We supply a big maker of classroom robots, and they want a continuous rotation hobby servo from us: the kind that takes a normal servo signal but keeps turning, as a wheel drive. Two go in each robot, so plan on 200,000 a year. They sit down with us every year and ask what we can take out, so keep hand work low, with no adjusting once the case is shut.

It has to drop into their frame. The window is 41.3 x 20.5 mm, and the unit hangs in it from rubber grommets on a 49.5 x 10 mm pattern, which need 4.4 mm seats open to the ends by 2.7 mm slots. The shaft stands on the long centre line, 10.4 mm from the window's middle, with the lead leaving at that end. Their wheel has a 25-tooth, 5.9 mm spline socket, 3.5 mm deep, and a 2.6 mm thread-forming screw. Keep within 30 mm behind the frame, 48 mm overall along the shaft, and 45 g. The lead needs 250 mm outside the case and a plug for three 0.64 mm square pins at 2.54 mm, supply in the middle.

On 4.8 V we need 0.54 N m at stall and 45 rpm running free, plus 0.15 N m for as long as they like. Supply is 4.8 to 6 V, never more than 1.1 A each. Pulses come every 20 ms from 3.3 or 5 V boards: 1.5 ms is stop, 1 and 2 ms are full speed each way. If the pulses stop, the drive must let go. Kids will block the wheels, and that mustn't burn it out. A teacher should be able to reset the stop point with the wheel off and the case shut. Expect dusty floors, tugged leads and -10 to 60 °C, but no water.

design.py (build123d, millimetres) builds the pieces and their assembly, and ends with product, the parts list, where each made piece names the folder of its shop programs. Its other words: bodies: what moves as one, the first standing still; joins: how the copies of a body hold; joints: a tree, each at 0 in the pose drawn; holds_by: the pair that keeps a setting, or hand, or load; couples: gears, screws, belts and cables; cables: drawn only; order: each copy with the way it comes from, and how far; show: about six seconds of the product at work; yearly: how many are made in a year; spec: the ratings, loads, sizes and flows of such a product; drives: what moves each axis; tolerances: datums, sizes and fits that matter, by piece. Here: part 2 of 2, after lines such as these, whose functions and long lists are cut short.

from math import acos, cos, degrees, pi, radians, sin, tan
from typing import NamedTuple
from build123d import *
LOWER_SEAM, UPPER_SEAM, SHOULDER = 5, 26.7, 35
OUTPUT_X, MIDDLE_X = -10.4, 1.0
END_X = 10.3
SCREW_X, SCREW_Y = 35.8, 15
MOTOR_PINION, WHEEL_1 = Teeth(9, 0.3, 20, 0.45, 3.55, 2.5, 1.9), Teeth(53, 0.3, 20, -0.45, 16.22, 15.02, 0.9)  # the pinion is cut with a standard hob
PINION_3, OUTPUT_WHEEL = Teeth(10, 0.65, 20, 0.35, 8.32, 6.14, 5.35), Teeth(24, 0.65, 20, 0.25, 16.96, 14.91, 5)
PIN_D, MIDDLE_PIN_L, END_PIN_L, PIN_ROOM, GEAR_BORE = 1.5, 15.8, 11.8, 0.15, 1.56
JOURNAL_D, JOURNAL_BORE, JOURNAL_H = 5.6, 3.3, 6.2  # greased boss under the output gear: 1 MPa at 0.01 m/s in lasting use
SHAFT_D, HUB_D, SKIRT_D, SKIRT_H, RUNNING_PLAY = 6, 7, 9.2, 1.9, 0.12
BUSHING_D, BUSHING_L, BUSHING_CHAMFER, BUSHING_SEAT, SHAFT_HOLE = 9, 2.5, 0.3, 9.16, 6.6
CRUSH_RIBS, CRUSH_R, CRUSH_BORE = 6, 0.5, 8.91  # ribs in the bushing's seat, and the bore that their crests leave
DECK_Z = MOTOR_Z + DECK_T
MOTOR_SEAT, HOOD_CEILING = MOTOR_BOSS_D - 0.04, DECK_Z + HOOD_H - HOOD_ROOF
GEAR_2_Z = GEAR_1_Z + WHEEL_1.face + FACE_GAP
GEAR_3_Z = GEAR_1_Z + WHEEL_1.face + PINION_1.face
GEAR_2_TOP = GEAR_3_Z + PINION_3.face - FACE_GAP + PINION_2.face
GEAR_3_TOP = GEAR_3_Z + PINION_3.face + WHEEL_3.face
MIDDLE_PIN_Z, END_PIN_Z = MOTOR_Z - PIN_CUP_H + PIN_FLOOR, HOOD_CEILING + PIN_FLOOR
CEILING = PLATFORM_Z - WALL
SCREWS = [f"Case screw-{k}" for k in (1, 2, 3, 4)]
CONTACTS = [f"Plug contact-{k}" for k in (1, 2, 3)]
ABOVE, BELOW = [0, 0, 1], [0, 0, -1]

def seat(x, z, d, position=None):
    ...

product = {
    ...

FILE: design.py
    # Gears and journals are greased as they go in. Strain relief and plug are on the lead before it is soldered,
    # and come in with the board; here they have steps of their own
    "order": [
        {"put": ["Middle case-1"]},
        {"put": ["First gear-1"], "path": [[-0.32, 0, 0], [0, 0, 12]]},
        {"put": ["Middle pin-1", "End pin-1"], "from": ABOVE, "travel": 18},
        {"put": ["Second gear-1"], "from": ABOVE, "travel": 14},
        {"put": ["Output gear-1"], "from": ABOVE, "travel": 14},
        {"put": ["Third gear-1"], "from": ABOVE, "travel": 18},
        {"group": "lid", "steps": [{"put": ["Top cover-1"]}, {"put": ["Bushing-1"], "from": BELOW, "travel": 13}]},
        {"put": ["@lid"], "from": ABOVE, "travel": 20},
        {"group": "electronics", "steps": [
            {"put": ["Motor-1", "Motor shaft-1"]},
            {"put": ["Motor pinion-1"], "from": ABOVE, "travel": 5},
            {"put": ["Control board-1"], "from": BELOW, "travel": 5},
            {"put": ["Potentiometer-1", "Potentiometer shaft-1"], "from": ABOVE, "travel": 25},
        ]},
        {"put": ["@electronics"], "from": BELOW, "travel": 26},
        {"put": ["Strain relief-1"], "from": BELOW, "travel": 6},
        {"put": ["Plug housing-1", *CONTACTS], "from": ABOVE, "travel": 10},
        {"group": "tray", "steps": [{"put": ["Bottom cover-1"]}, {"put": ["Motor pad-1"], "from": ABOVE, "travel": 8}]},
        {"put": ["@tray"], "from": BELOW, "travel": 8},
        {"put": SCREWS, "from": BELOW, "travel": 34},
        {"put": ["Label-1"], "from": ABOVE, "travel": 8},
    ],
    "show": [
        {"move": {"output": 720}, "seconds": 2.7, "steady": True},
        {"move": {"output": 720}, "seconds": 0.5},
        {"move": {"output": 0}, "seconds": 2.7, "steady": True},
    ],
    "spec": {"grams": 38, "volts": 4.8, "watts": 5.1, "celsius": [-10, 60], "loads": [{"joint": "output", "newton_metres": 0.54}]},
    # The inserts that form the seats of the train are recut after the first shots. Both case parts are measured from their seam and the middle pin.
    "tolerances": {
        "Middle case": {"datums": [[SCREW_X / 2, SCREW_Y / 2 - 1.5, UPPER_SEAM], [MIDDLE_X, 0, DECK_Z], [END_X, 0, END_PIN_Z + 1]],
                        "features": [seat(MIDDLE_X, DECK_Z, PIN_D), seat(END_X, END_PIN_Z + 1, PIN_D, 0.11), seat(END_X, DECK_Z - 0.5, MOTOR_SEAT, 0.11),
                                     seat(OUTPUT_X, DECK_Z + JOURNAL_H - 1, JOURNAL_D, 0.11)]},
        "Top cover": {"datums": [[SCREW_X / 2, SCREW_Y / 2 - 1.5, UPPER_SEAM], [MIDDLE_X, 0, GEAR_3_TOP], [END_X, 0, CEILING]],
                      "features": [seat(MIDDLE_X, GEAR_3_TOP, PIN_D), seat(END_X, CEILING, PIN_D, 0.11), seat(OUTPUT_X, CEILING + BUSHING_L / 2, CRUSH_BORE, 0.11)]},
        "First gear": {"features": [seat(0, WHEEL_1.face, GEAR_BORE)]},
        "Second gear": {"features": [seat(0, GEAR_2_TOP - GEAR_2_Z - 1, GEAR_BORE)]},
        "Third gear": {"features": [seat(0, PINION_3.face, GEAR_BORE)]},
        "Output gear": {"features": [seat(0, CEILING + BUSHING_L / 2 - GEAR_3_Z, SHAFT_D), seat(0, 1, JOURNAL_D + RUNNING_PLAY)]},
        "Bushing": {"features": [seat(0, BUSHING_L / 2, BUSHING_D), seat(0, BUSHING_L / 2, SHAFT_D + RUNNING_PLAY)]},
    },
}
